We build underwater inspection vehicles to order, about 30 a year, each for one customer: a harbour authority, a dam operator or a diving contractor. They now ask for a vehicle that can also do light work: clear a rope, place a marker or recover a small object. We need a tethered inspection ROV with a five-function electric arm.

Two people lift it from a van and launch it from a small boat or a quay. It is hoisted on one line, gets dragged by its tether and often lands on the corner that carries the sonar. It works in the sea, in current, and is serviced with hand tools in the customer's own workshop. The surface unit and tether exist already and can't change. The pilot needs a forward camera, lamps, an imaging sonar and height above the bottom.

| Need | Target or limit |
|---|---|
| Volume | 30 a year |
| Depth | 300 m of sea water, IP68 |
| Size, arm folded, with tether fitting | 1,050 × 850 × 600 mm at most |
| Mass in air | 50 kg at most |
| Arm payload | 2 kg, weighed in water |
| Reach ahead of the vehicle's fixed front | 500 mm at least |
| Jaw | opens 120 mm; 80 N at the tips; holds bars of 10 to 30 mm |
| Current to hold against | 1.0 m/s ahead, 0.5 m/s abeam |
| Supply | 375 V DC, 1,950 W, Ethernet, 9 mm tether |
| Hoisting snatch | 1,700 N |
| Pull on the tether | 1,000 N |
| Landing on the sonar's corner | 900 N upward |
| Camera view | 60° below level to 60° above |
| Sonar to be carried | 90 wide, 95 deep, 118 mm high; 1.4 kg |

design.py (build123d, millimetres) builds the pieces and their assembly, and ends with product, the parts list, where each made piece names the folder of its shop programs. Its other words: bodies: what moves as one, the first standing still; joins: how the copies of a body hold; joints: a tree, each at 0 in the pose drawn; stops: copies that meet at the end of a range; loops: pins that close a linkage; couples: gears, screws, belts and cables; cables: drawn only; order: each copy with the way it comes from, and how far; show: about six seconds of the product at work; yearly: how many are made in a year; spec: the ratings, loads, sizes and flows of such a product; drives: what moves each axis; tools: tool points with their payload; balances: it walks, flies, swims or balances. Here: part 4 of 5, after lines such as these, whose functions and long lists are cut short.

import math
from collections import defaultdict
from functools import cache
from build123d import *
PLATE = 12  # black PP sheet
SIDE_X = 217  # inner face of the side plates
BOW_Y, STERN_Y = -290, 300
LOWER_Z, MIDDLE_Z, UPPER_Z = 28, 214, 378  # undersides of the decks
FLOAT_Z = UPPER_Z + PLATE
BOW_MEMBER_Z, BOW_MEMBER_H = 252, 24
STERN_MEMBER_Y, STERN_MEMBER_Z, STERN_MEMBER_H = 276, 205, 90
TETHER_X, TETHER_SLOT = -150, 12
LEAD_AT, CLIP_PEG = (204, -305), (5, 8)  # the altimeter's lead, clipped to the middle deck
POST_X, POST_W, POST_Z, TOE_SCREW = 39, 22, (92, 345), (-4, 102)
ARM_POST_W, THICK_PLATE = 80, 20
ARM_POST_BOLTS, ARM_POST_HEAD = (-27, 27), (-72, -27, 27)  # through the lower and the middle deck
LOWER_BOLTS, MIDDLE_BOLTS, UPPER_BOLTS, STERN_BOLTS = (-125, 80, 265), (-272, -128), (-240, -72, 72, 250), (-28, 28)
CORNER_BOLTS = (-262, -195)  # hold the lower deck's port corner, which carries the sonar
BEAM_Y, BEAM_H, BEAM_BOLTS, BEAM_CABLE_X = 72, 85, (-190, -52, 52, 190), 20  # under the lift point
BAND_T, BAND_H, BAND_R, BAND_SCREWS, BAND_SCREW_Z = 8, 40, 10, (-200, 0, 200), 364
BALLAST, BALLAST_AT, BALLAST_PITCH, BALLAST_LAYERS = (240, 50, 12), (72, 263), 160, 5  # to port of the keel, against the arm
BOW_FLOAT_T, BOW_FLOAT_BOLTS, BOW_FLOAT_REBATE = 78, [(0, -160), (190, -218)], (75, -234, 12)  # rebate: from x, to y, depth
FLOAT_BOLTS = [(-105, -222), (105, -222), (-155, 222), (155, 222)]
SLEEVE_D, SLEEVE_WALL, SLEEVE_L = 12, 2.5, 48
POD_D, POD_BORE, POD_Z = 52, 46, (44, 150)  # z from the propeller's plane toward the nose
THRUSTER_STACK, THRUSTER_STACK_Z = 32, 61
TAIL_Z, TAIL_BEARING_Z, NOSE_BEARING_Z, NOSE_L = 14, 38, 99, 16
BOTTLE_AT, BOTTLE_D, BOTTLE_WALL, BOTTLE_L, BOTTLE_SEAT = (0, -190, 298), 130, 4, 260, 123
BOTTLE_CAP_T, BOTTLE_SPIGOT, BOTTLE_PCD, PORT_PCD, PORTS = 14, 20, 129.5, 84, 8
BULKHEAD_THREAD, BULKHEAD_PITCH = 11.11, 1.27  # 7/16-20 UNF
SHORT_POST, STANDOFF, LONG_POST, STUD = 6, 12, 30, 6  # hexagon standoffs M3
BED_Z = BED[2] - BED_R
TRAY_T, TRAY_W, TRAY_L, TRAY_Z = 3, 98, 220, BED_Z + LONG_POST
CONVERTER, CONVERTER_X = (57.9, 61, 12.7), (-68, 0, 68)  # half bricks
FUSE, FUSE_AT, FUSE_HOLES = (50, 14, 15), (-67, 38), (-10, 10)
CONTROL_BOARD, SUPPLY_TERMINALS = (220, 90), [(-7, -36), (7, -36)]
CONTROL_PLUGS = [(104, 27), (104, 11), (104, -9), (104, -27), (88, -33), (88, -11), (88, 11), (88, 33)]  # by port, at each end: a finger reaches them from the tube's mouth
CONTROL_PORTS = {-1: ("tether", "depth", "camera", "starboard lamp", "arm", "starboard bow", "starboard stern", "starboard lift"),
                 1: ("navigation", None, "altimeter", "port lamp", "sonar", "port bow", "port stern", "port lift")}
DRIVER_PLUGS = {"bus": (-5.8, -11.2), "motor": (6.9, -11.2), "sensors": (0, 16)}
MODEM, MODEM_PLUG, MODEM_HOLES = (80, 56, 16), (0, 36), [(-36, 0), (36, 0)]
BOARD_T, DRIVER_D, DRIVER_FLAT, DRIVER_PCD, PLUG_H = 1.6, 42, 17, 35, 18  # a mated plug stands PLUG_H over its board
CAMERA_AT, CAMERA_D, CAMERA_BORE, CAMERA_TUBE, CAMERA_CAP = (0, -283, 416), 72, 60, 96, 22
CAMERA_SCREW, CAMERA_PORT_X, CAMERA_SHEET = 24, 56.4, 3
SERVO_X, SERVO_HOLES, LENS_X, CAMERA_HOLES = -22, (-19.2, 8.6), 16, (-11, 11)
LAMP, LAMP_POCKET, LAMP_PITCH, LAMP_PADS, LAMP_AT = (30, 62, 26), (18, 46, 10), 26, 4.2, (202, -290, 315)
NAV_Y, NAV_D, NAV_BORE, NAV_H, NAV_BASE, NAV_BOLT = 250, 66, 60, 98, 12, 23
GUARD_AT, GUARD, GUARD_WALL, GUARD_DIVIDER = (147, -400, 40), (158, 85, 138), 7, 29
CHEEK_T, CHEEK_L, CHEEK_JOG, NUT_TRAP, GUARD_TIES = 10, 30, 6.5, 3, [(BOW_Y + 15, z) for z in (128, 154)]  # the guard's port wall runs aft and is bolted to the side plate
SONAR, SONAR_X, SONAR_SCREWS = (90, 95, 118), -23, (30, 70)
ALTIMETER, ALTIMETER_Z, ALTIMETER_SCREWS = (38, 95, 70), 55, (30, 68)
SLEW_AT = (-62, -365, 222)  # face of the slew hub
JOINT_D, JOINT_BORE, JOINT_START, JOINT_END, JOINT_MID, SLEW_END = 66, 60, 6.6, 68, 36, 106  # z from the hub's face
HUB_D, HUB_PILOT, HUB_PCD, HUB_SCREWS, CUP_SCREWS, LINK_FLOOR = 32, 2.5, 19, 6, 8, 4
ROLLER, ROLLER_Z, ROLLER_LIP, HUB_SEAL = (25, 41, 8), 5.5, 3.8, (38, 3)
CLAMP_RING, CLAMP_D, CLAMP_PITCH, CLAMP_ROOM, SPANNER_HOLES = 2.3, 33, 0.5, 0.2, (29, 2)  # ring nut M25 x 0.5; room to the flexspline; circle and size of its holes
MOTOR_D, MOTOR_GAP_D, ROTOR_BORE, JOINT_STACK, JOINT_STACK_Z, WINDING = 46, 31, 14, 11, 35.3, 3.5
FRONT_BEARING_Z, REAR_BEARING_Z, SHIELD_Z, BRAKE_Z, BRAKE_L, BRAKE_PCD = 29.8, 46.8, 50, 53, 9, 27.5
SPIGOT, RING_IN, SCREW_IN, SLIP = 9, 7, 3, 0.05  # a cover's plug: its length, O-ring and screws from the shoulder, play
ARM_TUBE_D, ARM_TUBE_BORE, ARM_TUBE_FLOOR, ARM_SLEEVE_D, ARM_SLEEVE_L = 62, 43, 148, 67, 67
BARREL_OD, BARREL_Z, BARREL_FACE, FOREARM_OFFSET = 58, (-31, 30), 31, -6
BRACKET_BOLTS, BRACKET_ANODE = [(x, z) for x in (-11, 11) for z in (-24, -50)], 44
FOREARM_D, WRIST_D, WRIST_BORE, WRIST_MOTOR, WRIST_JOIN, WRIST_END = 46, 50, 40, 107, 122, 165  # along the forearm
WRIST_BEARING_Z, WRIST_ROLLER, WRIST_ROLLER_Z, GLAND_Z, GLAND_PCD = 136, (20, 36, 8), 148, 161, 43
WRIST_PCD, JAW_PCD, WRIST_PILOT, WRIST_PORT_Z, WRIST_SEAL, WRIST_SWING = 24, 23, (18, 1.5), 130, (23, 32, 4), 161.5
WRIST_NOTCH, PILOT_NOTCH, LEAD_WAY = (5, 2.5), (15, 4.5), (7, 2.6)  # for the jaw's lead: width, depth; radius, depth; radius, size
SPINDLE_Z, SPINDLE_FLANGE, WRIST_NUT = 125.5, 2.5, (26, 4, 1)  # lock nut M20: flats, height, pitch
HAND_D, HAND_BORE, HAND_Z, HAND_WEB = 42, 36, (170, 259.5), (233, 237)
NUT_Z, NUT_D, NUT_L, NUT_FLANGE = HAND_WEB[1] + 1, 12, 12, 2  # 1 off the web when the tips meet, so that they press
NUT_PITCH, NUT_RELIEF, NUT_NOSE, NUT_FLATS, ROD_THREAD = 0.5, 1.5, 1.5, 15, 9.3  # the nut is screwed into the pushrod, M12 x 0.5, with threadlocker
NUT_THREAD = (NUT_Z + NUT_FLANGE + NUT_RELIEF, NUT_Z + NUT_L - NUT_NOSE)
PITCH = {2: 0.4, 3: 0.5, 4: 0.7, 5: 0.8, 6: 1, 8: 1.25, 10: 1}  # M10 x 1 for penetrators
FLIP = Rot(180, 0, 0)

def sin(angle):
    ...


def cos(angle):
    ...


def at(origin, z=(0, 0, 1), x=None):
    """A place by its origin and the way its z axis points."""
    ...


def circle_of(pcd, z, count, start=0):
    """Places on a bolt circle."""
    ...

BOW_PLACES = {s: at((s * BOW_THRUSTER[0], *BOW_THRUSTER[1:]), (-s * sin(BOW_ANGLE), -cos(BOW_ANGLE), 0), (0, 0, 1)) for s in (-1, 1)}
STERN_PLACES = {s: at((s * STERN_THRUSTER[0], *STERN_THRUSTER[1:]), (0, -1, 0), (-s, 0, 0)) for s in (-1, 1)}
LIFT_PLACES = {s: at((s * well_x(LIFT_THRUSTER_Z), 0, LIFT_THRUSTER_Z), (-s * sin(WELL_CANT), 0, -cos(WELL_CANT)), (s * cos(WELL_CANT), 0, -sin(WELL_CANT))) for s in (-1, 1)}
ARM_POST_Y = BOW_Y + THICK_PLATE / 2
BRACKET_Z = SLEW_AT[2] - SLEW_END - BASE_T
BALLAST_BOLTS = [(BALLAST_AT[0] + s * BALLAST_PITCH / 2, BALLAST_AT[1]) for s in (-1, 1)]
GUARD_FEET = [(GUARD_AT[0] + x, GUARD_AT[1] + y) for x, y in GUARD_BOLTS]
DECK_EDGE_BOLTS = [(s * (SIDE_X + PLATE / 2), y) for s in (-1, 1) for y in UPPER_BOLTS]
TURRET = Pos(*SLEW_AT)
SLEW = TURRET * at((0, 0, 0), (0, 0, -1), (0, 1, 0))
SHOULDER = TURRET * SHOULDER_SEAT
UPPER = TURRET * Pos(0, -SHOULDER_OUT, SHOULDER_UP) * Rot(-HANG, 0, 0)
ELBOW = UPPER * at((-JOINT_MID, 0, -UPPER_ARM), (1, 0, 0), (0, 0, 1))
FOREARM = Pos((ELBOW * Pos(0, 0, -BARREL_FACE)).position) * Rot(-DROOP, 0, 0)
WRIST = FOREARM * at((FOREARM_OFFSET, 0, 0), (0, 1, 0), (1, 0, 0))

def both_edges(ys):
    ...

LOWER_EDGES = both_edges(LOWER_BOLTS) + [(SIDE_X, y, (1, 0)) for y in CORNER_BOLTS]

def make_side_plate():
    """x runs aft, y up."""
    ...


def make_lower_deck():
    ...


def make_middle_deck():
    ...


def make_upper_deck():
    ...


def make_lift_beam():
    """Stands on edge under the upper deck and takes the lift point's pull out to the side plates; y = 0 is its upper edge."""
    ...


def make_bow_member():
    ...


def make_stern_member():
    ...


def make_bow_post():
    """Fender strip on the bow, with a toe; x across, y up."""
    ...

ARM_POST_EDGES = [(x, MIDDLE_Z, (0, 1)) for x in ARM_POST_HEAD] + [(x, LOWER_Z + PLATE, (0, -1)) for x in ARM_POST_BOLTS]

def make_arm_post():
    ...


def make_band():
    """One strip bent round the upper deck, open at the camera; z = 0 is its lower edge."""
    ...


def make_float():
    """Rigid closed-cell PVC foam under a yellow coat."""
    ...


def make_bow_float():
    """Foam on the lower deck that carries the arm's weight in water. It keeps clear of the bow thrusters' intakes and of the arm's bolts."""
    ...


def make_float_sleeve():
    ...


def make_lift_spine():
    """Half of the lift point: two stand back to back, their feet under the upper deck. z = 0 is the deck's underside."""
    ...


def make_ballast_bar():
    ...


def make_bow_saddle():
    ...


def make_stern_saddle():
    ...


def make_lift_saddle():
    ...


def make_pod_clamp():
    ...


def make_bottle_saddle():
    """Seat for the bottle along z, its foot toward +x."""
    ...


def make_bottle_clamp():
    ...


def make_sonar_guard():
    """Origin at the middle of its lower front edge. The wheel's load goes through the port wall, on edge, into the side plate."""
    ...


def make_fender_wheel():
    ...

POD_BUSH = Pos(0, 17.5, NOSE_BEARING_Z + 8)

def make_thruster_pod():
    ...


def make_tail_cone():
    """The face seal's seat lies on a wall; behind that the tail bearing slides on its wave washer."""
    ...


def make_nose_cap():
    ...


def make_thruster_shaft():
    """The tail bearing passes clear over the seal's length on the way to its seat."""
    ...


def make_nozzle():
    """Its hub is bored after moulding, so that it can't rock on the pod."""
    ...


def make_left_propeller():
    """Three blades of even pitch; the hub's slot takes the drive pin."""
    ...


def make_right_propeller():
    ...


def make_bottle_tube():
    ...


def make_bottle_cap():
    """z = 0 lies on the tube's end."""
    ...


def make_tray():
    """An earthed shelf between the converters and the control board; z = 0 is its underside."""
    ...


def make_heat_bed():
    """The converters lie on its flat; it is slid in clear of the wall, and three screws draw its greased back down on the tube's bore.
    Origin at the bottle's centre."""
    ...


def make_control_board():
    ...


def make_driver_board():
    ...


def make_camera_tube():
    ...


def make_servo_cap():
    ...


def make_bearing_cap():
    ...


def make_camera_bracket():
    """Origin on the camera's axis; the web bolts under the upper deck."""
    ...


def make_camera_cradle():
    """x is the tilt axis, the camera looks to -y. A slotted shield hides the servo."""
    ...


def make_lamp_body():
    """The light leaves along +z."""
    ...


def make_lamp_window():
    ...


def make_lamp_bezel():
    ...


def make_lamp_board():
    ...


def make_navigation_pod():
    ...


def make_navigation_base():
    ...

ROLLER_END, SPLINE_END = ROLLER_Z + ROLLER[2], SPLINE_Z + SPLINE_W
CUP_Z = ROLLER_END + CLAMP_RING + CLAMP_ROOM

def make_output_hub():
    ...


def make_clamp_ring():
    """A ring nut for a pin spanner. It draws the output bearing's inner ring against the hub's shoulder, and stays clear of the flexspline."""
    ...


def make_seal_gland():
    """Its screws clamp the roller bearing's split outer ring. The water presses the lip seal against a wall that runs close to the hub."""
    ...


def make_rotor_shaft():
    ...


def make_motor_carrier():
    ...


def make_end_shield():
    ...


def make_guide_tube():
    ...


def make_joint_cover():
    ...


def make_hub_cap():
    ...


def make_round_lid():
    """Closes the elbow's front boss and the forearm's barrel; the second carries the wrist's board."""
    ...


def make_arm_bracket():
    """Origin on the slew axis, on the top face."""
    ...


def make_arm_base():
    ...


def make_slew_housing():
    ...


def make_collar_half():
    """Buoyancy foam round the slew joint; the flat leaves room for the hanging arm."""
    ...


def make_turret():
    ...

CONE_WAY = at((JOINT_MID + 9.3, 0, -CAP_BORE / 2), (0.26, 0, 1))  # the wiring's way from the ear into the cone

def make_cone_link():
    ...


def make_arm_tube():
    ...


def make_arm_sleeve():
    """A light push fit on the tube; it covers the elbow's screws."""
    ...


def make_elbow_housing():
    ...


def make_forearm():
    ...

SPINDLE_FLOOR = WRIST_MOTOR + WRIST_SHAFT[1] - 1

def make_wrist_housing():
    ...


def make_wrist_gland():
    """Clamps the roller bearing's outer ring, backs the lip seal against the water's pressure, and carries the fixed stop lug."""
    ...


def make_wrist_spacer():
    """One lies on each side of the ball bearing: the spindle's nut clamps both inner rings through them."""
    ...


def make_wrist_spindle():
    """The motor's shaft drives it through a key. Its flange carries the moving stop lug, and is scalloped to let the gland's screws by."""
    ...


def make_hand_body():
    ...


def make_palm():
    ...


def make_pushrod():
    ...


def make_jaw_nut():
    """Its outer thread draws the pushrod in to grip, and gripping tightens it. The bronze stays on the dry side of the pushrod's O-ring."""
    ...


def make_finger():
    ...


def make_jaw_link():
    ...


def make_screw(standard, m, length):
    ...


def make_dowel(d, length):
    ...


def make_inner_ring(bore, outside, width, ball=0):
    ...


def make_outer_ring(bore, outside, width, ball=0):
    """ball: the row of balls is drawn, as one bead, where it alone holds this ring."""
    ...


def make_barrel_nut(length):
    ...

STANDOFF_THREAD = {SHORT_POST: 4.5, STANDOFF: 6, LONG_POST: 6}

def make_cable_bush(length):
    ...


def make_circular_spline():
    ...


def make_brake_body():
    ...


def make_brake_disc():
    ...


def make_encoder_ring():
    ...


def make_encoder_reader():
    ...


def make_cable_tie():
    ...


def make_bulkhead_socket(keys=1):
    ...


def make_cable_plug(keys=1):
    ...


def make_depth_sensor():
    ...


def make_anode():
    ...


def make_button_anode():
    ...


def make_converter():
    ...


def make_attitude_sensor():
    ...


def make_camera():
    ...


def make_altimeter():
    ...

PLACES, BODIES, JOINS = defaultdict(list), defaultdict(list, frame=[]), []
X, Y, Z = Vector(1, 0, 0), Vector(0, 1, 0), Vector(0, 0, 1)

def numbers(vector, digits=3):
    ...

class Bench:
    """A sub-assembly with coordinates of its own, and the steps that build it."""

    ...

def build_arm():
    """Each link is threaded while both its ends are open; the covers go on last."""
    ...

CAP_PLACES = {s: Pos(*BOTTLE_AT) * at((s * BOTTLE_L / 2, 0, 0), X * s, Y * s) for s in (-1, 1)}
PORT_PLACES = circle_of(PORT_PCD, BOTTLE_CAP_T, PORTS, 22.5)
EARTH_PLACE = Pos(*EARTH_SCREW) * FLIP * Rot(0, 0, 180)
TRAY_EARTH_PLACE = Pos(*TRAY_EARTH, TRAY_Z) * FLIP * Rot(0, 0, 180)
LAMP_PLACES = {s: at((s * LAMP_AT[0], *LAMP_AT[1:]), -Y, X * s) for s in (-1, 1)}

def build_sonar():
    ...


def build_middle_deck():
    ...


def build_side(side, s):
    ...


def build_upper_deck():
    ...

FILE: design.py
def cross_member(name, piece, place, edges, thickness):
    bench = Bench(name, place)
    bench.fit(piece)
    bench.barrel_nuts(edges, thickness)
    return bench


def side_bolts(s, spots):
    return [at((s * (SIDE_X + PLATE), y, z), X * s) for y, z in spots]


def bolt_float(rov, piece, z, bolts):
    block = rov.aside(piece.lower(), Pos(0, 0, z))
    block.drive("Float sleeve", [Pos(x, y, 0) for x, y in bolts], 120, glue=block.fit(piece))
    rov.take(block, Z)
    rov.drive("Cap screw M6x60", [Pos(x, y, z + SLEEVE_L) for x, y in bolts], 120)


def build_vehicle():
    rov, deck = Bench("vehicle"), LOWER_Z + PLATE
    lower = rov.aside("lower deck", Pos(0, 0, LOWER_Z))
    lower.steps = rov.steps
    lower.fit("Lower deck")
    lower.barrel_nuts(LOWER_EDGES)
    for layer in range(BALLAST_LAYERS):
        rov.fit("Ballast bar", Pos(*BALLAST_AT, deck + layer * BALLAST[2]))
    rov.drive("Cap screw M6x90", [Pos(x, y, deck + BALLAST_LAYERS * BALLAST[2]) for x, y in BALLAST_BOLTS])
    rov.take(build_sonar(), Z)
    rov.drive("Flange screw M6x30", [Pos(x, y, deck + GUARD_WALL) for x, y in GUARD_FEET])
    rov.drive("Washer M6", [Pos(x, y, LOWER_Z) * FLIP for x, y in BALLAST_BOLTS + GUARD_FEET], 20)
    rov.drive("Lock nut M6", [Pos(x, y, LOWER_Z - 1.6) * FLIP for x, y in BALLAST_BOLTS + GUARD_FEET], 20)
    rov.take(cross_member("arm post", "Arm post", at((SLEW_AT[0], BOW_Y + THICK_PLATE, 0), -Y, X), ARM_POST_EDGES, THICK_PLATE), Z, 60)
    rov.drive("Flange screw M6x35", [Pos(SLEW_AT[0] + x, ARM_POST_Y, LOWER_Z) * FLIP for x in ARM_POST_BOLTS], 40)
    rov.take(build_arm(), -Y, 300)
    arm_bolts = [at((SLEW_AT[0] + x, BOW_Y + THICK_PLATE, BRACKET_Z + z), Y) for x, z in BRACKET_BOLTS]
    rov.drive("Washer M8", arm_bolts)
    rov.drive("Cap screw M8x30", [p * Pos(0, 0, 1.6) for p in arm_bolts])
    bolt_float(rov, "Bow float", deck, BOW_FLOAT_BOLTS)
    rov.take(build_middle_deck(), Z, 250)
    rov.drive("Flange screw M6x35", [Pos(SLEW_AT[0] + x, ARM_POST_Y, MIDDLE_Z + PLATE) for x in ARM_POST_HEAD], 40)
    decks = [(y, LOWER_Z + PLATE / 2) for y in LOWER_BOLTS] + [(y, MIDDLE_Z + PLATE / 2) for y in MIDDLE_BOLTS]
    members = [(ARM_POST_Y, BOW_MEMBER_Z)] + [(STERN_MEMBER_Y, STERN_MEMBER_Z + z) for z in STERN_BOLTS]
    rov.take(build_side("starboard", -1), -X, 250)
    rov.take(cross_member("bow member", "Bow member", at((0, BOW_Y + THICK_PLATE, BOW_MEMBER_Z), -Y, X), both_edges([0]), THICK_PLATE), X, 500)
    stern = cross_member("stern member", "Stern member", at((0, STERN_MEMBER_Y + THICK_PLATE / 2, STERN_MEMBER_Z), -Y, X), both_edges(STERN_BOLTS), THICK_PLATE)
    stern.drive("Tether grip", [Pos(TETHER_X, 0, 0) * FLIP])
    stern.drive("Grip nut", [Pos(TETHER_X, 0, THICK_PLATE)])
    rov.take(stern, Y)
    rov.drive("Flange screw M6x35", side_bolts(-1, decks + members))
    rov.take(build_side("port", 1), X, 250)
    rov.drive("Flange screw M6x35", side_bolts(1, decks + members + [(y, LOWER_Z + PLATE / 2) for y in CORNER_BOLTS]))
    rov.drive("Flange screw M6x30", side_bolts(1, GUARD_TIES))
    rov.fit("Bow post", at((POST_X, BOW_Y, 0), -Y, X), -Y)
    rov.drive("Flange screw M6x30", [at((POST_X, BOW_Y - PLATE, BOW_MEMBER_Z), -Y)])
    rov.drive("Flange screw M6x35", [at((POST_X, BOW_Y - PLATE, MIDDLE_Z + PLATE / 2), -Y)])
    rov.drive("Button screw M6x12", [at((POST_X + TOE_SCREW[0], BOW_Y - PLATE, TOE_SCREW[1]), -Y)])
    rov.drive("Lead clip", [at((LEAD_AT[0], BOW_Y, MIDDLE_Z + PLATE / 2), -Y, X)], press="Middle deck-1")
    rov.take(build_upper_deck(), Z)
    rov.fit("Band", Pos(0, 0, FLOAT_Z - BAND_H), travel=180)
    rov.drive("Flange screw M6x35", [Pos(x, y, FLOAT_Z) for x, y in DECK_EDGE_BOLTS])
    rov.drive("Flange screw M6x20", [at((s * (SIDE_X + PLATE + BAND_T), y, BAND_SCREW_Z), X * s) for s in (-1, 1) for y in BAND_SCREWS])
    bolt_float(rov, "Float", FLOAT_Z, FLOAT_BOLTS)
    return rov


STOPS = []
PROPELLERS = {-1: "Right propeller", 1: "Left propeller"}
ORDER = build_vehicle().steps


# ---- Electrics
# Tether: 375 V DC 5.2 A from the deck unit, whose stop button and insulation monitor cut it; an earth core to screws of its own
#   on the starboard cap and the tray; one data pair to the modem. It plugs into the holder of an 8 A fuse, which feeds three converters.
# Bus, 36 V 50 A: the converters share the load and have one 0 V, joined on the control board's two terminals. The controller
#   holds the sum to 48 A. Bulk capacitors, a chopper at 40 V and a suppressor take what braking motors return.
# Control board, a fuse for each wet branch: bow and stern thrusters (8 A, peak 9) 10 A each; lift thrusters (5 A) 7.5 A each;
#   arm 7.5 A (its motors' 10.3 A are phase currents at low speed: the bus gives 4.5 A); sonar (0.6 A) 2 A; altimeter (0.1 A) 0.5 A;
#   lamps (0.3 A, switched together, each damped by 2.2 ohms at its input) 0.75 A each. The logic has a fuse, a diode and a 60 ms store of its own: four regulators, each
#   limited to 1 A, give 12 V to the modem, 12 V to camera and attitude sensor, 5 V to the tilt servo, and 3.3 V to controller
#   and depth sensor. RS-485 goes with 0 V to every driver.
# Thrusters: the driver board in the nose takes the thruster's cable and feeds its motor and Hall sensors. No two of a driver's
#   plugs are alike: 2 x 2 for the bus, 1 x 3 for the motor, a fine 1 x 10 for sensors and brake.
# Arm: one bus lead runs from the base's socket through the three guide tubes to four driver boards (slew in the base, shoulder
#   and elbow in the upper arm, wrist in the barrel) and on to the jaw motor's own driver. Motor, brake and encoder of a joint
#   meet on its encoder reader, and one loom joins that to its board. The brakes close when the supply is cut.
#   The cores are threaded singly with their contacts crimped on, and then latched into their plugs.
# Inside the housings each loom ends in a keyed plug, with contacts of 10.5 A
CABLES = []
BLACK, GREEN = "black rubber", "#3fa52c plastic"
PAIR, MAINS, PHASES = ("red plastic", "black plastic"), ("brown plastic", "blue plastic"), ("yellow plastic", "blue plastic", "orange plastic")


def cable(d, finish, *runs, bend=3.2):
    """A cable along runs (body, place, corners), each bent to bend times a core's diameter. Several finishes
    make a bundle of loose cores of that size in all."""
    cores = [finish] if isinstance(finish, str) else finish
    size = d * (1, 0.5, 0.45)[len(cores) - 1]
    way = [(body, (place * Pos(*corner)).position) for body, place, *corners in runs for corner in corners]
    legs = [b - a for (_, a), (_, b) in zip(way, way[1:])]
    wants = [0, *((bend * size + (d - size) / 2) * math.tan(math.radians(a.get_angle(b)) / 2) for a, b in zip(legs, legs[1:])), 0]
    share = [min(1, leg.length / (a + b + 0.1)) for leg, a, b in zip(legs, wants, wants[1:])]
    takes = [0, *(want * min(a, b) for want, a, b in zip(wants[1:], share, share[1:])), 0]
    through, side = [], Vector(1, 2, 3)
    for k, leg in enumerate(legs):
        heading = leg.normalized()
        ends = [(way[k][0], way[k][1] + heading * takes[k]), (way[k + 1][0], way[k + 1][1] - heading * takes[k + 1])]
        if (ends[1][1] - ends[0][1]).length < d / 2:
            ends = ends[:1] if k == 0 else ends[1:]
        side = heading.cross(side).cross(heading).normalized() if wants[k] < 1e-3 else side.rotate(Axis((0, 0, 0), legs[k - 1].cross(leg)), legs[k - 1].get_angle(leg))
        through += [(body, point, heading, side) for body, point in ends]
    for n, core in enumerate(cores):
        points = [[body, numbers(point + side.rotate(Axis((0, 0, 0), heading), 360 * n / len(cores)) * (d - size) / 2, 2), numbers(heading)] for body, point, heading, side in through]
        CABLES.append({"d": round(size, 2), "finish": core, "through": points})


def outside(*corners, s=1):
    return "frame", Location(), *[(s * x, y, z) for x, y, z in corners]


def port_place(s, k):
    """Ports are counted on the port cap, from aft over the top; the starboard cap mirrors it."""
    return CAP_PLACES[s] * PORT_PLACES[k if s > 0 else (3 - k) % PORTS]


def from_port(s, k, out=20):
    return "frame", port_place(s, k), (0, 0, 28), (0, 0, 28 + out)


def into_gland(place, tip=16, out=20):
    return "frame", place, (0, 0, tip + out), (0, 0, tip)


def wire_vehicle():
    nose = Pos(0, 0, POD_Z[1] + NOSE_L)
    for s in (-1, 1):
        cable(6, BLACK, from_port(s, 5), outside((190, -237, 240), (172, -243, 203), (110, -248, 203), (7, -262, 200), s=s), into_gland(BOW_PLACES[s] * nose))
        cable(6, BLACK, from_port(s, 6, 70), outside((246, -70, 200), (268, -66, 138), s=s), into_gland(STERN_PLACES[s] * nose))
        cable(6, BLACK, from_port(s, 7), outside((192, -92, 282), (70, -66, 250), (68, -12, 140), s=s), into_gland(LIFT_PLACES[s] * nose, out=26))
        cable(5, BLACK, ("frame", port_place(s, 3), (0, 0, 28)), into_gland(LAMP_PLACES[s] * Pos(0, 0, -LAMP[2]) * FLIP, out=19))
        for x, core in zip((-LAMP_PADS / 2, LAMP_PADS / 2), PAIR):  # soldered into the lamp board's two pads
            cable(1.3, core, ("frame", LAMP_PLACES[s], (x / 3, 0, -16 - LAMP[2]), (x / 3, 0, 7 - LAMP[2]), (x, 0, -3 - LAMP_POCKET[2]), (x, 0, BOARD_T - LAMP_POCKET[2])))
    cable(7, GREEN, from_port(-1, 2, 22), outside((-194, -262, 356), (-70, -281, 357), (25, -283, 349)), outside((CAMERA_PORT_X, CAMERA_AT[1], 338), (CAMERA_PORT_X, CAMERA_AT[1], 365)))
    cable(7, GREEN, from_port(1, 2, 22), outside((194, -255, 358), (140, -274, 358), (176, -300, 300), (*LEAD_AT, 255), (*LEAD_AT, 170.5)))
    cable(7, GREEN, from_port(1, 4, 22), outside((192, -256, 250), (190, -257, 186), (70, -262, 186), (72, -300, 206), (124, -305, 203), (124, -305, 173)))
    cable(7, BLACK, from_port(-1, 4, 22), outside((-192, -256, 250), (-190, -257, 180), (-110, -262, 128), (-60, -262, 108), (-5, -262, 104), (-5, -305, 98), (-5, -335, 48)),
          ("frame", Pos(SLEW_AT[0], SLEW_AT[1], BRACKET_Z), (0, 0, -57), (0, 0, -28)))
    eyes = lambda s: [(s * BEAM_CABLE_X, y, UPPER_Z - BEAM_H / 2) for y in (-BEAM_Y - 40, BEAM_Y + 40)]  # the beams hold these two leads clear of the propellers
    cable(5, BLACK, from_port(1, 0), outside((192, -108, 336), *eyes(1), (0, NAV_Y, 350), (0, NAV_Y, FLOAT_Z - 16)))
    cable(2.6, PAIR, ("frame", Pos(0, NAV_Y, FLOAT_Z), (0, 0, -16), (0, 0, NAV_BASE + SPIGOT + STANDOFF)))
    grip = Pos(TETHER_X, STERN_MEMBER_Y + THICK_PLATE / 2, STERN_MEMBER_Z)
    cable(9, BLACK, from_port(-1, 0, 29), outside((-201, -98, 338), *eyes(-1)), ("frame", grip, (0, -90, 0), (0, -30, 0)))
    cable(13, BLACK, ("frame", grip, (0, 90, 0), (0, 190, 0)), outside((-250, 470, 40), (-300, 200, 7), (-372, -14, 7), (-443, -191, 7), (-463, -279, 7)), bend=8)  # the tether in its chafe sleeve
    cable(9, "#e8b818 plastic", outside((-463, -279, 7), (-468, -330, 5), (-456, -393, 5)), bend=20)
    camera = Pos(*CAMERA_AT)
    cable(2, PAIR, ("frame", camera, (CAMERA_PORT_X, -1, -51), (CAMERA_PORT_X, -1, -14)), ("cradle", camera, (42, -2, -12.5), (LENS_X + 16, -2, -12.5)))
    cable(1.8, PHASES, ("frame", camera, (CAMERA_PORT_X, 1.1, -51), (CAMERA_PORT_X, 1.1, -14), (46, 15, -4), (37, 16, -1), (36, 23, 0), (-19, 22, 0), (-30, 16, 4.5), (-30, 6, 4.5)))


def wire_bottle():
    """Every lead from a cap has a loop that lets the cap stand 80 off the tube while it is plugged up."""
    inside, top, pins = Pos(*BOTTLE_AT), TRAY_Z + TRAY_T + STANDOFF + BOARD_T, BED_Z + CONVERTER[2]
    low, high, gap = pins + 9, top + PLUG_H + 9, TRAY_L / 2 + 9  # the lanes under the tray, over the plugs and past the ends
    inward = lambda s, k: ("frame", port_place(s, k), (0, 0, -12 if (s, k) == (-1, 1) else -12.7), (0, 0, gap - BOTTLE_L / 2 - BOTTLE_CAP_T))
    for s, names in CONTROL_PORTS.items():
        for k, (name, (x, y)) in enumerate(zip(names, CONTROL_PLUGS)):
            loop = [(s * gap, 0.8 * y, high + 16)] * (k not in (1, 2)) + [(s * (x - 45), 0.8 * y, high + 16), (s * (x - 45), y, high), (s * x, y, high), (s * x, y, top + 10)]
            if name:
                cable(4 if k > 3 else 2.5, PAIR, inward(s, k), ("frame", inside, *loop))
    fuse_x, fuse_y = FUSE_AT
    cable(3.6, MAINS, inward(-1, 0), ("frame", inside, (-gap, -25, 6), (-gap, -25, -12), (-gap, fuse_y - 6, low), (fuse_x - FUSE[0] / 2, fuse_y, low)))
    cable(3.6, MAINS, ("frame", inside, (fuse_x + FUSE[0] / 2, fuse_y, low), (-20, fuse_y, low), (0, 27, low), (0, 27, pins)))
    for a, b in zip(CONVERTER_X, CONVERTER_X[1:]):
        cable(3.6, MAINS, ("frame", inside, (a + 10, 27, pins), (a + 10, 27, low), (b - 10, 27, low), (b - 10, 27, pins)))
        cable(1, "grey plastic", ("frame", inside, (a + 16, 20, pins), (a + 16, 20, low), (b - 16, 20, low), (b - 16, 20, pins)))  # load sharing
    lug = lambda place: ("frame", place, (26, 0, 4), (18, 0, 1.65), (11, 0, 1.65))
    cable(1.8, "green plastic", inward(-1, 0), ("frame", inside, (-124, 29, 0)), lug(CAP_PLACES[-1] * EARTH_PLACE))  # earth
    cable(1.8, "green plastic", inward(-1, 0), ("frame", inside, (-gap - 5, -32, 12), (-gap - 5, -32, -18)), lug(inside * TRAY_EARTH_PLACE))
    for k, x0 in enumerate(CONVERTER_X):  # 2.5 mm2 from each converter to the board's terminals
        for (x, y), core in zip(SUPPLY_TERMINALS, PAIR):
            lane, edge = x + 3.2 * (k - 1), -TRAY_W / 2 - 4
            cable(3, core, ("frame", inside, (x0 + x, -12, pins), (x0 + x, -20, low), (lane, -36, low), (lane, edge, low + 3), (lane, edge, top + 7), (lane, y, top + 7)))
    modem = top + STANDOFF + MODEM[2]
    cable(2.5, PAIR, ("frame", inside, (0, 18, modem), (0, 18, modem + 8), (*MODEM_PLUG, modem + 8), (*MODEM_PLUG, top + 10)))


def into_plug(board, name, rise=6):
    """The run straight down into a plug of a driver board (body, place)."""
    return *board, (*DRIVER_PLUGS[name], BOARD_T + PLUG_H + rise), (*DRIVER_PLUGS[name], BOARD_T + (4 if name == "sensors" else 9))


def from_plug(board, name, rise=6):
    return *board, *into_plug(board, name, rise)[:1:-1]


def wire_thruster(place):
    top, windings = POD_Z[1] - SPIGOT - SHORT_POST, THRUSTER_STACK_Z + THRUSTER_STACK + WINDING
    board, lane, y = ("frame", place * Pos(0, 0, top) * Rot(0, 0, 90) * FLIP), top - BOARD_T - PLUG_H - 5, POD_BUSH.position.Y
    cable(3.6, PAIR, ("frame", place, (0, 0, POD_Z[1] + NOSE_L + 16), (0, 0, top + 3.8), (-19.5, 6, top + 3.8), (-19.5, 6, lane)), into_plug(board, "bus", 5))
    cable(3.6, PHASES, ("frame", place, (-0.2, y, windings), (-0.2, y, lane + 1)), into_plug(board, "motor", 5))
    cable(1, "grey plastic", ("frame", place, (2.3, y, windings), (2.3, y, lane + 2)), into_plug(board, "sensors", -2))  # Hall sensors


def wire_arm():
    bus, loom, rear, reader = 2.6, 1.8, JOINT_END - 1.6, BRAKE_Z + BRAKE_L + 1
    slot = lambda y: [(27.4, y, JOINT_MID), (27.3, y, BRAKE_Z + 2), (20, y, BRAKE_Z + 4.5), (20, y, rear)]
    for body, joint in (("frame", SLEW), ("turret", SHOULDER), ("upper arm", ELBOW)):
        cable(1.4, PHASES, (body, joint, (-20.3, 0, SHIELD_Z - 0.2), (-20.3, 0, reader + 3), (-14, 5, reader + 3), (-12, 7, reader)))  # motor
        cable(0.8, PAIR, (body, joint, (0, 16.5, BRAKE_Z + 4), (0, 20.5, BRAKE_Z + 5), (0, 19.5, reader + 2.5), (0, 15, reader + 2.5), (0, 13, reader)))  # brake
    behind = SLEW_END - SPIGOT - SHORT_POST
    slew = "frame", SLEW * Pos(0, 0, behind) * FLIP
    elbow, shoulder = [("upper arm", UPPER * Pos(0, 0, z - ARM_TUBE_FLOOR)) for z in (STANDOFF, STANDOFF + BOARD_T + LONG_POST)]
    wrist = "forearm", FOREARM * Pos(0, 0, BARREL_Z[1] - SPIGOT - STANDOFF) * Rot(0, 0, 90) * FLIP
    for board in (slew, shoulder, elbow, wrist):  # each loom's branch to the plug for sensors and brake
        cable(1, "grey plastic", from_plug(board, "motor", 3), into_plug(board, "sensors", 3))
    cable(bus, PAIR, ("frame", SLEW, (0, 0, SLEW_END + 1.3), (0, 0, behind + 3.8), (0, 22, behind + 3.8), (0, 22, rear)), into_plug(slew, "bus", 5))
    cable(loom, PHASES, ("frame", SLEW, (13, 4, reader), (13, 4, rear + 1)), into_plug(slew, "motor", 4))
    through_ear = lambda y: [("upper arm", UPPER, (JOINT_MID - 6, y, 0), (JOINT_MID + 11.2, y, 0), (JOINT_MID + 11, y, -10)), ("upper arm", UPPER * CONE_WAY, (0, y, -1), (0, y, -36))]
    cable(bus, PAIR, from_plug(slew, "bus", 5), ("frame", SLEW, (0, 0, rear), (0, 0, 50)), ("turret", TURRET, (0, 0, -6), (0, 0, 12), (0, -12, 16.8)),
          ("turret", SHOULDER, *slot(1), (-0.7, 0.7, rear), (-0.7, 0.7, 40)), *through_ear(-1), ("upper arm", UPPER, (12, -8, -74)), into_plug(shoulder, "bus"))
    cable(loom, PHASES, ("turret", SHOULDER, (-13, -6, reader), (-10, -4, rear), (1, -1, rear), (1, -1, 40)), *through_ear(1.3), ("upper arm", UPPER, (16, 0, -72)), into_plug(shoulder, "motor"))
    edge = -DRIVER_FLAT - 2.2  # past the boards' flats
    cable(bus, PAIR, from_plug(shoulder, "bus"), ("upper arm", UPPER, (1, edge, -81), (1, edge, -112)), into_plug(elbow, "bus"))
    to_elbow = lambda x, y: ("upper arm", UPPER, (x, edge, -114), (x, edge, -143), (x, -8, -147), (0, -y, -154))
    cable(loom, PHASES, from_plug(elbow, "motor"), to_elbow(2.5, -1.5), ("upper arm", ELBOW, *slot(-1.5)[:3], (19.5, -3, reader + 3), (13, -5, reader + 3), (12, -5, reader)))
    cable(bus, PAIR, from_plug(elbow, "bus"), to_elbow(-1, 1), ("upper arm", ELBOW, *slot(1), (-0.5, 0, rear), (-0.5, 0, 40)), ("forearm", FOREARM, (BARREL_FACE + 4, 0, 0), (20.5, 0, 0), (17, -6, -16)),
          into_plug(wrist, "bus"))
    cable(loom, PHASES, from_plug(wrist, "motor"), ("forearm", WRIST, (0, 13, 13), (0, 10, WRIST_MOTOR - 85)))
    r = LEAD_WAY[0]
    coil = [(r * cos(45 * k), r * sin(45 * k), WRIST_MOTOR + 3 + 0.3 * k) for k in range(37)]  # loose turns round the shaft let the hand roll
    cable(2, PAIR, from_plug(wrist, "bus"), ("forearm", WRIST, (14, 14, 4), (17.5, 0, 17), (17.5, 0, WRIST_MOTOR + 1.25), (13, 0, WRIST_MOTOR + 1.25), (10.5, 0, WRIST_MOTOR + 3), *coil),
          ("hand", WRIST, (-r, 0, SPINDLE_Z), (-r, 0, SPINDLE_FLOOR + 4), (-4, 0, HAND_WEB[0] - 52)))


wire_vehicle()
wire_bottle()
wire_arm()
for thrusters in (BOW_PLACES, STERN_PLACES, LIFT_PLACES):
    for thruster in thrusters.values():
        wire_thruster(thruster)


def made(piece, material, finish):
    return {"folder": piece.lower().replace(" ", "_"), "material": material, "finish": finish, **({"threads": THREADS[piece]} if piece in THREADS else {})}


def bought(name, material, finish, grams=None, *threads, **more):
    return {"bought": name, "material": material, "finish": finish, **({"grams": grams} if grams else {}), **({"threads": list(threads)} if threads else {}), **more}


def thread(male, d, pitch, start, end):
    return {"male": male, "d": d, "pitch": pitch, "from": numbers(start), "to": numbers(end)}


def tapped_holes(m, places, depth):
    return [thread(False, m, PITCH[m], p.position, (p * Pos(0, 0, -depth)).position) for p in places]


STEEL, BRIGHT = "stainless steel 316", "stainless steel"
THREADS = {"Jaw nut": [thread(False, 8, PITCH[8], Z * NUT_Z, Z * (NUT_Z + NUT_L)), thread(True, NUT_D, NUT_PITCH, Z * NUT_THREAD[0], Z * NUT_THREAD[1])],
           "Pushrod": [thread(False, NUT_D, NUT_PITCH, Z * (NUT_Z + NUT_FLANGE), Z * (NUT_Z + NUT_FLANGE + ROD_THREAD))],
           "Output hub": [thread(True, ROLLER[0], CLAMP_PITCH, Z * ROLLER_END, Z * CUP_Z)],
           "Clamp ring": [thread(False, ROLLER[0], CLAMP_PITCH, Z * 0, Z * CLAMP_RING)]}
SCREW_KINDS = {"Cap screw": "ISO4762", "Button screw": "ISO7380", "Countersunk screw": "ISO10642"}
STANDARD = {name: bought(f"{standard} {name.split()[-1]}", STEEL, BRIGHT) for name in PLACES for kind, standard in (SCREW_KINDS | {"Dowel": "ISO2338", "Lock nut": "ISO7040", "Washer": "ISO7089", "Tapping screw": "TAPPING"}).items() if name.startswith(kind)}
STANDARD |= {f"Cap screw {size}": bought(f"ISO4762 {size}", "alloy steel, class 12.9", "blackened steel") for size in ("M3x10", "M3x35")}  # these hold the reducers, and stay dry
O_RINGS = {name: bought(f"ORING {name.split()[-1]}", "rubber NBR", "black rubber") for name in PLACES if name.startswith("O-ring")}
BEARINGS = {name: {"bought": f"BEARING {name.split()[1]}"} for name in PLACES if name.startswith("Bearing") and name.endswith("ring")}
THRUSTER_MOTOR = "frameless brushless motor 46 x 32, bore 14, 36 V 8 A, 0.75 N m at 3000 rpm, Hall sensors"
JOINT_MOTOR = "frameless torque motor 46 x 11, bore 14, 36 V 2.5 A, 0.28 N m, Hall sensors"
REDUCER = "strain wave reducer, short cup component set 17, 120 to 1, 27 N m average, 37 N m peak"
ROLLER_BEARING = "crossed roller bearing 25 x 41 x 8, split outer ring, 3.83 kN"
WRIST_BEARING = "crossed roller bearing 20 x 36 x 8, split outer ring, 3.1 kN"
FACE_SEAL = "balanced mechanical face seal for a 3/8 inch shaft, carbon on silicon carbide, 40 bar at 10 m/s"
BRAKE = "spring-applied brake 0.3 N m, 36 V 4 W, bore 12, 33 x 9"
ENCODER = "magnetic encoder ring and reader 15, bore 8, absolute 16 bit"
WRIST_GEAR_MOTOR = "brushless planetary gear motor 32 mm with spring-applied brake 0.1 N m, 36 V 1.5 A, 100 to 1, 8 N m, keyed shaft 10 x 45, magnetic encoder"
JAW_GEAR_MOTOR = "brushless planetary gear motor 28 mm with built-in RS-485 driver, M8 lead screw and thrust bearing, 36 V 1.3 A, 180 rpm, 1.5 N m"
SERVO = "camera tilt servo actuator 23 x 12, metal gears, 5 V 0.7 A, 0.18 N m"
SONAR_UNIT = "multibeam imaging sonar 900 kHz, 36 V 20 W, 300 m"
PORT_THREAD = thread(True, BULKHEAD_THREAD, BULKHEAD_PITCH, Z * 0, Z * -12)
# "foam" is rigid closed-cell PVC of 250 kg/m3, good for 300 m, and its paint a polyurethane skin
MADE = {  # material, finish
    "Side plate": ("PP", "black plastic"),
    "Lower deck": ("PP", "black plastic"),
    "Middle deck": ("PP", "black plastic"),
    "Upper deck": ("PP", "black plastic"),
    "Bow member": ("PP", "black plastic"),
    "Stern member": ("PP", "black plastic"),
    "Bow post": ("PP", "black plastic"),
    "Arm post": ("PP", "black plastic"),
    "Band": ("PP", "black plastic"),
    "Float": ("foam", "#f5dc1e paint"),
    "Float sleeve": ("PVC", "dark grey plastic"),
    "Lift spine": ("stainless steel 316", "stainless steel"),
    "Ballast bar": ("stainless steel 316", "stainless steel"),
    "Bow saddle": ("PA12", "black plastic"),
    "Stern saddle": ("PA12", "black plastic"),
    "Lift saddle": ("PA12", "black plastic"),
    "Pod clamp": ("PA12", "black plastic"),
    "Bottle saddle": ("acetal (POM)", "black plastic"),
    "Bottle clamp": ("acetal (POM)", "black plastic"),
    "Sonar guard": ("PA12", "#2a2a2e plastic"),
    "Fender wheel": ("acetal (POM)", "black plastic"),
    "Thruster pod": ("aluminium 6061-T6", "#1d1d20 anodised aluminium"),
    "Tail cone": ("aluminium 6061-T6", "#1d1d20 anodised aluminium"),
    "Nose cap": ("aluminium 6061-T6", "#1d1d20 anodised aluminium"),
    "Thruster shaft": ("stainless steel 316", "stainless steel"),
    "Nozzle": ("PP-GF30", "black plastic"),
    "Left propeller": ("PA12", "black plastic"),
    "Right propeller": ("PA12", "black plastic"),
    "Bottle tube": ("aluminium 6061-T6", "#33291a anodised aluminium"),
    "Bottle cap": ("aluminium 6061-T6", "#1d1d20 anodised aluminium"),
    "Tray": ("aluminium 5052-H32", "aluminium"),
    "Control board": ("FR4", "green"),
    "Driver board": ("FR4", "green"),
    "Lamp board": ("FR4", "white"),
    "Camera tube": ("acrylic", "clear"),
    "Servo cap": ("aluminium 6061-T6", "#1d1d20 anodised aluminium"),
    "Bearing cap": ("aluminium 6061-T6", "#1d1d20 anodised aluminium"),
    "Camera bracket": ("aluminium 5052-H32", "#1d1d20 anodised aluminium"),
    "Camera cradle": ("PA12", "grey plastic"),
    "Lamp body": ("aluminium 6061-T6", "#1d1d20 anodised aluminium"),
    "Lamp window": ("acrylic", "clear"),
    "Lamp bezel": ("aluminium 5052-H32", "#1d1d20 anodised aluminium"),
    "Navigation pod": ("aluminium 6061-T6", "#f0c81e paint"),
    "Navigation base": ("aluminium 6061-T6", "#1d1d20 anodised aluminium"),
    "Output hub": ("stainless steel 316", "stainless steel"),
    "Seal gland": ("aluminium 6061-T6", "polished aluminium"),
    "Rotor shaft": ("stainless steel 303", "stainless steel"),
    "Motor carrier": ("aluminium 6061-T6", "aluminium"),
    "End shield": ("stainless steel 303", "stainless steel"),
    "Guide tube": ("stainless steel 316", "stainless steel"),
    "Joint cover": ("aluminium 6061-T6", "polished aluminium"),
    "Hub cap": ("aluminium 6061-T6", "polished aluminium"),
    "Round lid": ("aluminium 6061-T6", "polished aluminium"),
    "Arm bracket": ("aluminium 6061-T6", "#1d1d20 anodised aluminium"),
    "Arm base": ("aluminium 6061-T6", "#1d1d20 anodised aluminium"),
    "Slew housing": ("aluminium 6061-T6", "polished aluminium"),
    "Collar half": ("foam", "#e8d0a6 paint"),
    "Turret": ("aluminium A356", "polished aluminium"),
    "Cone link": ("aluminium A356", "polished aluminium"),
    "Arm tube": ("aluminium 6061-T6", "anodised aluminium"),
    "Arm sleeve": ("PVC", "#f8c014 plastic"),
    "Elbow housing": ("aluminium A356", "polished aluminium"),
    "Forearm": ("aluminium A356", "polished aluminium"),
    "Wrist housing": ("aluminium 6061-T6", "polished aluminium"),
    "Wrist spindle": ("stainless steel 316", "polished stainless steel"),
    "Hand body": ("aluminium 6061-T6", "anodised aluminium"),
    "Palm": ("aluminium 6061-T6", "anodised aluminium"),
    "Pushrod": ("stainless steel 316", "stainless steel"),
    "Finger": ("aluminium 6061-T6", "gold anodised aluminium"),
    "Jaw link": ("stainless steel 316", "stainless steel"),
    "Lift beam": ("PP", "black plastic"),
    "Heat bed": ("aluminium 6061-T6", "aluminium"),
    "Wrist gland": ("aluminium 6061-T6", "polished aluminium"),
    "Bow float": ("foam", "black paint"),
    "Wrist spacer": ("stainless steel 303", "stainless steel"),
    "Clamp ring": ("phosphor bronze", "bronze"),
    "Jaw nut": ("phosphor bronze", "bronze"),
}
UNITS = {
    "Thruster stator": bought(THRUSTER_MOTOR, "laminated silicon steel", "steel", 215),
    "Thruster windings": bought(THRUSTER_MOTOR, "copper, potted", "copper", 27),
    "Thruster rotor": bought(THRUSTER_MOTOR, "steel ring with neodymium magnets", "nickel", 130),
    "Joint stator": bought(JOINT_MOTOR, "laminated silicon steel", "steel", 70),
    "Joint windings": bought(JOINT_MOTOR, "copper, potted", "copper", 27),
    "Joint rotor": bought(JOINT_MOTOR, "steel ring with neodymium magnets", "nickel", 44),
    "Circular spline": bought(REDUCER, "cast iron", "grey steel", 45),
    "Flexspline": bought(REDUCER, "alloy steel", "bright steel", 22),
    "Wave generator": bought(REDUCER, "bearing steel", "bright steel", 33),
    "Roller bearing outer ring": bought(ROLLER_BEARING, "bearing steel", "ground steel", 29),
    "Roller bearing inner ring": bought(ROLLER_BEARING, "bearing steel", "ground steel", 21),
    "Wrist bearing outer ring": bought(WRIST_BEARING, "bearing steel", "ground steel", 23),
    "Wrist bearing inner ring": bought(WRIST_BEARING, "bearing steel", "ground steel", 17),
    "Brake body": bought(BRAKE, "mild steel S235", "zinc steel", 40),
    "Brake disc": bought(BRAKE, "steel hub, disc with linings", "black linings", 5),
    "Encoder reader": bought(ENCODER, "glass-epoxy board", "green", 2),

    "Encoder ring": bought(ENCODER, "steel ring with a magnetised rim", "dark grey steel", 1.5),
    "Wrist motor": bought(WRIST_GEAR_MOTOR, "steel", "bright steel", 325, *tapped_holes(3, circle_of(WRIST_PCD, 0, 4, 45), 6)),
    "Wrist motor shaft": bought(WRIST_GEAR_MOTOR, "steel", "bright steel", 35),
    "Shaft key": bought("parallel key DIN6885 A 3 x 3 x 25", "steel C45", "bright steel", 1.7),
    "Wrist nut": bought("thin hexagon lock nut M20 x 1, 26 across flats, 4 high", "brass", "nickel", 9, thread(False, WRIST_ROLLER[0], WRIST_NUT[2], Z * 0, Z * WRIST_NUT[1])),
    "Jaw motor": bought(JAW_GEAR_MOTOR, "steel", "bright steel", 150, *tapped_holes(3, circle_of(JAW_PCD, 0, 4, 45), 6)),
    "Jaw lead screw": bought(JAW_GEAR_MOTOR, "steel", "bright steel", 14, thread(True, 8, PITCH[8], Z * 2, Z * 24)),
    "Servo": bought(SERVO, "pa6, glass-filled", "black plastic", 12.7),
    "Servo output": bought(SERVO, "brass", "brass", 0.7, *tapped_holes(2, [Pos(0, 0, 13.8)], 4.5)),
    "Shaft seal": bought(FACE_SEAL, "stainless steel and carbon", BRIGHT, 10),
    "Seal seat": bought(FACE_SEAL, "silicon carbide", "dark grey ceramic", 5),
    "Wave washer": bought("wave spring washer for a 22 mm bearing, 21.6 x 17.8 x 0.3, free height 2, 30 N at 1.2", "spring steel", "bright steel", 0.28, flexible=True),
    "Hub seal": bought("rotary shaft seal 32 x 38 x 3, pressure type, 45 bar", "rubber FKM", "black rubber", 1.5),
    "Wrist seal": bought("rotary shaft seal 23 x 32 x 4, pressure type, 45 bar", "rubber FKM", "black rubber", 2.5),
    "Lamp O-ring": bought("O-ring 37 x 1.5, laid in an oval groove", "rubber NBR", "black rubber", 0.3),
    "Low head screw M4x10": bought("low head socket cap screw DIN 7984 M4 x 10, class 10.9", "alloy steel, class 10.9", "blackened steel", 1.5, thread(True, 4, PITCH[4], Z * 0, Z * -10)),
    **{name: bought(f"self-sealing button screw M5 x {n} with O-ring", STEEL, BRIGHT, grams, thread(True, 5, PITCH[5], Z * 0, Z * -n)) for name, n, grams in (("Sealing screw", 6, 2), ("Long sealing screw", 12, 2.7))},
    "Thermal pad": bought("soft thermal gap pad 9 x 6 x 7, 6 W/mK, insulating, adhesive on one side", "silicone", "grey rubber", 1.2),
    "Tube liner": bought("nylon sleeving 6 x 0.4, 67 long, flared at one end", "PA6", "white plastic", 0.5),
    "Lead clip": bought("push-in stand-off clip for 7 mm cable and a 5 mm hole", "PA6", "black plastic", 1.2),
    "Cable tie": bought("cable tie 4.8 x 430", "PA6", "black plastic", 2.6, flexible=True),
    **{f"Standoff {n}": bought(f"male-female hexagon standoff M3 x {n} + {STUD}, 5.5 across flats, brass", "brass", "nickel", round(0.22 * n, 1), thread(True, 3, PITCH[3], Z * 0, Z * -STUD), thread(False, 3, PITCH[3], Z * n, Z * (n - depth)))
       for n, depth in STANDOFF_THREAD.items()},
    **{f"Cable bush {n}": bought(f"flanged nylon cable bush for an 8 mm hole, bore 6.2, {n} long", "PA6", "white plastic", 0.2) for n in (2.5, 3.5, LINK_FLOOR, 8)},
    "Ring terminal": bought("crimp ring terminal M4, 0.5-1.5 mm2, bare, for the earth core", "copper, tinned", "tin", 0.6),
    "Fuse holder": bought("closed fuse holder with a keyed, touch-proof inlet plug and cartridge fuse 10 x 38, 8 A, 600 V DC", "PBT-GF30 V0", "black plastic", 20, *tapped_holes(3, [Pos(x, 0, 0) for x in FUSE_HOLES], 4)),
    **{f"Dowel {size}": bought(f"hardened dowel pin {size.replace('x', ' m6 x ')}, ISO 8734", "hardened stainless steel 431", "ground steel", grams) for size, grams in (("3x10", 0.55), ("4x8", 0.8), ("4x12", 1.2))},
    "Spacer": bought("spacer sleeve 2.2 x 4 x 17", "aluminium", "aluminium", 0.4),
    **{f"Barrel nut {n}": bought(f"cross dowel barrel nut M6, 10 x {n}, slotted, stainless", STEEL, BRIGHT, n / 2, thread(False, 6, 1, (-5, 0, -n / 2), (5, 0, -n / 2))) for n in (PLATE, THICK_PLATE)},
    **{f"Flange screw M6x{n}": bought(f"flanged button head screw ISO 7380-2 M6 x {n}, A4", STEEL, BRIGHT, round(2 + 0.2 * n, 1), thread(True, 6, 1, Z * 0, Z * -n)) for n in (16, 20, 25, 30, 35)},
    "Penetrator": bought("potted cable penetrator M10 x 1 with face seal, 300 m", "aluminium", "#1d1d20 anodised aluminium", 7, thread(True, 10, 1, Z * 0, Z * -8)),
    "Bulkhead socket": bought("wet-mate bulkhead connector socket 7/16-20 UNF, 8 contacts, 300 V 10 A, with face seal", STEEL, "dark grey steel", 28, PORT_THREAD),
    "Cable plug": bought("wet-mate keyed cable plug with locking sleeve, 8 contacts, 10 A", "rubber CR", "black rubber", 7),
    "Tether socket": bought("wet-mate bulkhead connector socket 7/16-20 UNF, 5 contacts with leading earth, 600 V 10 A, with face seal", STEEL, "dark grey steel", 28, PORT_THREAD),
    "Tether plug": bought("wet-mate cable plug with three keys and locking sleeve, 5 contacts, 600 V 10 A", "rubber CR", "black rubber", 7),
    "Vacuum plug": bought("vacuum test plug 7/16-20 UNF with O-ring", STEEL, BRIGHT, 24, PORT_THREAD),
    "Depth sensor": bought("pressure sensor 0 to 50 bar, I2C, 7/16-20 UNF", STEEL, BRIGHT, 28, PORT_THREAD),
    "Anode": bought("sacrificial disc anode 40 x 13", "aluminium zinc indium alloy", "zinc", 39),
    "Button anode": bought("sacrificial button anode 22 x 11", "aluminium zinc indium alloy", "zinc", 9),
    "Converter": bought("isolated DC converter module, half brick, 375 V to 36 V 600 W, load sharing", "potted module on an aluminium plate", "black plastic", 115),
    "Tether modem": bought("Ethernet tether modem and video encoder module 12 V 4 W", "glass-epoxy board", "blue plastic", 45),
    "Attitude sensor": bought("compass, rate gyro and tilt sensor module 12 V, RS-485", "glass-epoxy board", "red plastic", 22),
    "Camera": bought("HD board camera with 91 degree lens, 12 V 2 W", "aluminium and glass", "dark grey plastic", 45, *tapped_holes(2, [at((x, 12, 0), Y) for x in CAMERA_HOLES], 5)),
    "Sonar": bought(SONAR_UNIT, "aluminium", "#1c1f26 paint", 1400, *tapped_holes(6, [Pos(0, y - 8, 0) * FLIP for y in SONAR_SCREWS], 11)),
    "Sonar window": bought(SONAR_UNIT, "polyurethane", "#6f7058 plastic", 10),
    "Altimeter": bought("acoustic altimeter sensor 500 kHz, 36 V 2 W, 300 m", "acetal", "#33302c plastic", 380, *tapped_holes(5, [at((0, y - 8, 52), X) for y in ALTIMETER_SCREWS], 11)),
    "Shoulder screw": bought("shoulder screw 10 x 35, M8, low head", STEEL, BRIGHT, 36, thread(True, 8, PITCH[8], Z * 0, Z * -18)),
    "Shackle bow": bought("dee shackle body for a 10 mm pin, 600 kg", STEEL, BRIGHT, 55, thread(False, 10, 1.5, X * -16, X * -8)),
    "Shackle pin": bought("shackle screw pin M10 x 32", STEEL, BRIGHT, 24, thread(True, 10, 1.5, Z * -22, Z * -32)),
    "Tether grip": bought("tether strain relief grip M20 x 1.5 for 9 mm cable, 150 kgf", "stainless steel and polyurethane", "black plastic", 130, thread(True, 20, 1.5, Z * 0, Z * -30)),
    "Grip nut": bought("lock nut M20 x 1.5", STEEL, BRIGHT, 28, thread(False, 20, 1.5, Z * 0, Z * 8)),
}


def copies(name, piece):
    return [place * piece for place in PLACES[name]]


if __name__ == "__main__":
    assembly = Compound(children=[
        *copies("Side plate", make_side_plate()),  # Side plate
        *copies("Lower deck", make_lower_deck()),  # Lower deck
        *copies("Middle deck", make_middle_deck()),  # Middle deck
        *copies("Upper deck", make_upper_deck()),  # Upper deck
        *copies("Bow member", make_bow_member()),  # Bow member
        *copies("Stern member", make_stern_member()),  # Stern member
        *copies("Bow post", make_bow_post()),  # Bow post
        *copies("Arm post", make_arm_post()),  # Arm post
        *copies("Band", make_band()),  # Band
        *copies("Float", make_float()),  # Float
        *copies("Float sleeve", make_float_sleeve()),  # Float sleeve
        *copies("Lift spine", make_lift_spine()),  # Lift spine
        *copies("Ballast bar", make_ballast_bar()),  # Ballast bar
        *copies("Bow saddle", make_bow_saddle()),  # Bow saddle
        *copies("Stern saddle", make_stern_saddle()),  # Stern saddle
        *copies("Lift saddle", make_lift_saddle()),  # Lift saddle
        *copies("Pod clamp", make_pod_clamp()),  # Pod clamp
        *copies("Bottle saddle", make_bottle_saddle()),  # Bottle saddle
        *copies("Bottle clamp", make_bottle_clamp()),  # Bottle clamp
        *copies("Sonar guard", make_sonar_guard()),  # Sonar guard
        *copies("Fender wheel", make_fender_wheel()),  # Fender wheel
        *copies("Thruster pod", make_thruster_pod()),  # Thruster pod
        *copies("Tail cone", make_tail_cone()),  # Tail cone
        *copies("Nose cap", make_nose_cap()),  # Nose cap
        *copies("Thruster shaft", make_thruster_shaft()),  # Thruster shaft
        *copies("Nozzle", make_nozzle()),  # Nozzle
        *copies("Left propeller", make_left_propeller()),  # Left propeller
        *copies("Right propeller", make_right_propeller()),  # Right propeller
        *copies("Bottle tube", make_bottle_tube()),  # Bottle tube
        *copies("Bottle cap", make_bottle_cap()),  # Bottle cap
        *copies("Tray", make_tray()),  # Tray
        *copies("Control board", make_control_board()),  # Control board
        *copies("Driver board", make_driver_board()),  # Driver board
        *copies("Lamp board", make_lamp_board()),  # Lamp board
        *copies("Camera tube", make_camera_tube()),  # Camera tube
        *copies("Servo cap", make_servo_cap()),  # Servo cap
        *copies("Bearing cap", make_bearing_cap()),  # Bearing cap
        *copies("Camera bracket", make_camera_bracket()),  # Camera bracket
        *copies("Camera cradle", make_camera_cradle()),  # Camera cradle
        *copies("Lamp body", make_lamp_body()),  # Lamp body
        *copies("Lamp window", make_lamp_window()),  # Lamp window
        *copies("Lamp bezel", make_lamp_bezel()),  # Lamp bezel
        *copies("Navigation pod", make_navigation_pod()),  # Navigation pod
        *copies("Navigation base", make_navigation_base()),  # Navigation base
        *copies("Output hub", make_output_hub()),  # Output hub
        *copies("Seal gland", make_seal_gland()),  # Seal gland
        *copies("Rotor shaft", make_rotor_shaft()),  # Rotor shaft
        *copies("Motor carrier", make_motor_carrier()),  # Motor carrier
        *copies("End shield", make_end_shield()),  # End shield
        *copies("Guide tube", make_guide_tube()),  # Guide tube
        *copies("Joint cover", make_joint_cover()),  # Joint cover
        *copies("Hub cap", make_hub_cap()),  # Hub cap
        *copies("Round lid", make_round_lid()),  # Round lid
        *copies("Arm bracket", make_arm_bracket()),  # Arm bracket
        *copies("Arm base", make_arm_base()),  # Arm base
        *copies("Slew housing", make_slew_housing()),  # Slew housing
        *copies("Collar half", make_collar_half()),  # Collar half
        *copies("Turret", make_turret()),  # Turret
        *copies("Cone link", make_cone_link()),  # Cone link
        *copies("Arm tube", make_arm_tube()),  # Arm tube
        *copies("Arm sleeve", make_arm_sleeve()),  # Arm sleeve
        *copies("Elbow housing", make_elbow_housing()),  # Elbow housing
        *copies("Forearm", make_forearm()),  # Forearm
        *copies("Wrist housing", make_wrist_housing()),  # Wrist housing
        *copies("Wrist spindle", make_wrist_spindle()),  # Wrist spindle
        *copies("Hand body", make_hand_body()),  # Hand body
        *copies("Palm", make_palm()),  # Palm
        *copies("Pushrod", make_pushrod()),  # Pushrod
        *copies("Finger", make_finger()),  # Finger
        *copies("Jaw link", make_jaw_link()),  # Jaw link
        *copies("Lift beam", make_lift_beam()),  # Lift beam
        *copies("Heat bed", make_heat_bed()),  # Heat bed
        *copies("Wrist gland", make_wrist_gland()),  # Wrist gland
        *copies("Bow float", make_bow_float()),  # Bow float
        *copies("Wrist spacer", make_wrist_spacer()),  # Wrist spacer
        *copies("Clamp ring", make_clamp_ring()),  # Clamp ring
        *copies("Jaw nut", make_jaw_nut()),  # Jaw nut
        *copies("Altimeter", make_altimeter()),  # Altimeter
        *copies("Anode", make_anode()),  # Anode
        *copies("Attitude sensor", make_attitude_sensor()),  # Attitude sensor
        *copies("Barrel nut 12", make_barrel_nut(12)),  # Barrel nut 12
        *copies("Barrel nut 20", make_barrel_nut(20)),  # Barrel nut 20
        *copies("Bearing 625 inner ring", make_inner_ring(5, 16, 5)),  # Bearing 625 inner ring
        *copies("Bearing 625 outer ring", make_outer_ring(5, 16, 5)),  # Bearing 625 outer ring
        *copies("Bearing 6801 inner ring", make_inner_ring(12, 21, 5)),  # Bearing 6801 inner ring
        *copies("Bearing 6801 outer ring", make_outer_ring(12, 21, 5)),  # Bearing 6801 outer ring
        *copies("Bearing 6804 inner ring", make_inner_ring(20, 32, 7, ball=3)),  # Bearing 6804 inner ring
        *copies("Bearing 6804 outer ring", make_outer_ring(20, 32, 7, ball=3)),  # Bearing 6804 outer ring
        *copies("Bearing 6900 inner ring", make_inner_ring(10, 22, 6, ball=3)),  # Bearing 6900 inner ring
        *copies("Bearing 6900 outer ring", make_outer_ring(10, 22, 6, ball=3)),  # Bearing 6900 outer ring
        *copies("Brake body", make_brake_body()),  # Brake body
        *copies("Brake disc", make_brake_disc()),  # Brake disc
        *copies("Bulkhead socket", make_bulkhead_socket()),  # Bulkhead socket
        *copies("Button anode", make_button_anode()),  # Button anode
        *copies("Button screw M3x10", make_screw("ISO7380", 3, 10)),  # Button screw M3x10
        *copies("Button screw M3x12", make_screw("ISO7380", 3, 12)),  # Button screw M3x12
        *copies("Button screw M3x16", make_screw("ISO7380", 3, 16)),  # Button screw M3x16
        *copies("Button screw M3x6", make_screw("ISO7380", 3, 6)),  # Button screw M3x6
        *copies("Button screw M3x8", make_screw("ISO7380", 3, 8)),  # Button screw M3x8
        *copies("Button screw M4x10", make_screw("ISO7380", 4, 10)),  # Button screw M4x10
        *copies("Button screw M4x16", make_screw("ISO7380", 4, 16)),  # Button screw M4x16
        *copies("Button screw M4x20", make_screw("ISO7380", 4, 20)),  # Button screw M4x20
        *copies("Button screw M4x8", make_screw("ISO7380", 4, 8)),  # Button screw M4x8
        *copies("Button screw M5x16", make_screw("ISO7380", 5, 16)),  # Button screw M5x16
        *copies("Button screw M5x20", make_screw("ISO7380", 5, 20)),  # Button screw M5x20
        *copies("Button screw M6x12", make_screw("ISO7380", 6, 12)),  # Button screw M6x12
        *copies("Cable bush 2.5", make_cable_bush(2.5)),  # Cable bush 2.5
        *copies("Cable bush 3.5", make_cable_bush(3.5)),  # Cable bush 3.5
        *copies("Cable bush 4", make_cable_bush(4)),  # Cable bush 4
        *copies("Cable bush 8", make_cable_bush(8)),  # Cable bush 8
        *copies("Cable plug", make_cable_plug()),  # Cable plug
        *copies("Cable tie", make_cable_tie()),  # Cable tie
        *copies("Camera", make_camera()),  # Camera
        *copies("Cap screw M2x12", make_screw("ISO4762", 2, 12)),  # Cap screw M2x12
        *copies("Cap screw M2x25", make_screw("ISO4762", 2, 25)),  # Cap screw M2x25
        *copies("Cap screw M2x6", make_screw("ISO4762", 2, 6)),  # Cap screw M2x6
        *copies("Cap screw M3x10", make_screw("ISO4762", 3, 10)),  # Cap screw M3x10
        *copies("Cap screw M3x18", make_screw("ISO4762", 3, 18)),  # Cap screw M3x18
        *copies("Cap screw M3x20", make_screw("ISO4762", 3, 20)),  # Cap screw M3x20
        *copies("Cap screw M3x35", make_screw("ISO4762", 3, 35)),  # Cap screw M3x35
        *copies("Cap screw M3x5", make_screw("ISO4762", 3, 5)),  # Cap screw M3x5
        *copies("Cap screw M3x6", make_screw("ISO4762", 3, 6)),  # Cap screw M3x6
        *copies("Cap screw M3x8", make_screw("ISO4762", 3, 8)),  # Cap screw M3x8
        *copies("Cap screw M5x20", make_screw("ISO4762", 5, 20)),  # Cap screw M5x20
        *copies("Cap screw M5x30", make_screw("ISO4762", 5, 30)),  # Cap screw M5x30
        *copies("Cap screw M6x18", make_screw("ISO4762", 6, 18)),  # Cap screw M6x18
        *copies("Cap screw M6x60", make_screw("ISO4762", 6, 60)),  # Cap screw M6x60
        *copies("Cap screw M6x90", make_screw("ISO4762", 6, 90)),  # Cap screw M6x90
        *copies("Cap screw M8x30", make_screw("ISO4762", 8, 30)),  # Cap screw M8x30
        *copies("Circular spline", make_circular_spline()),  # Circular spline
        *copies("Converter", make_converter()),  # Converter
        *copies("Countersunk screw M3x10", make_screw("ISO10642", 3, 10)),  # Countersunk screw M3x10
        *copies("Countersunk screw M3x6", make_screw("ISO10642", 3, 6)),  # Countersunk screw M3x6
        *copies("Depth sensor", make_depth_sensor()),  # Depth sensor
        *copies("Dowel 3x10", make_dowel(3, 10)),  # Dowel 3x10
        *copies("Dowel 3x20", make_dowel(3, 20)),  # Dowel 3x20
        *copies("Dowel 4x12", make_dowel(4, 12)),  # Dowel 4x12
        *copies("Dowel 4x8", make_dowel(4, 8)),  # Dowel 4x8
        *copies("Dowel 5x20", make_dowel(5, 20)),  # Dowel 5x20
        *copies("Dowel 5x26", make_dowel(5, 26)),  # Dowel 5x26
        *copies("Encoder reader", make_encoder_reader()),  # Encoder reader
        *copies("Encoder ring", make_encoder_ring()),  # Encoder ring
        *copies("Flange screw M6x16", make_screw("ISO7380-2", 6, 16)),  # Flange screw M6x16
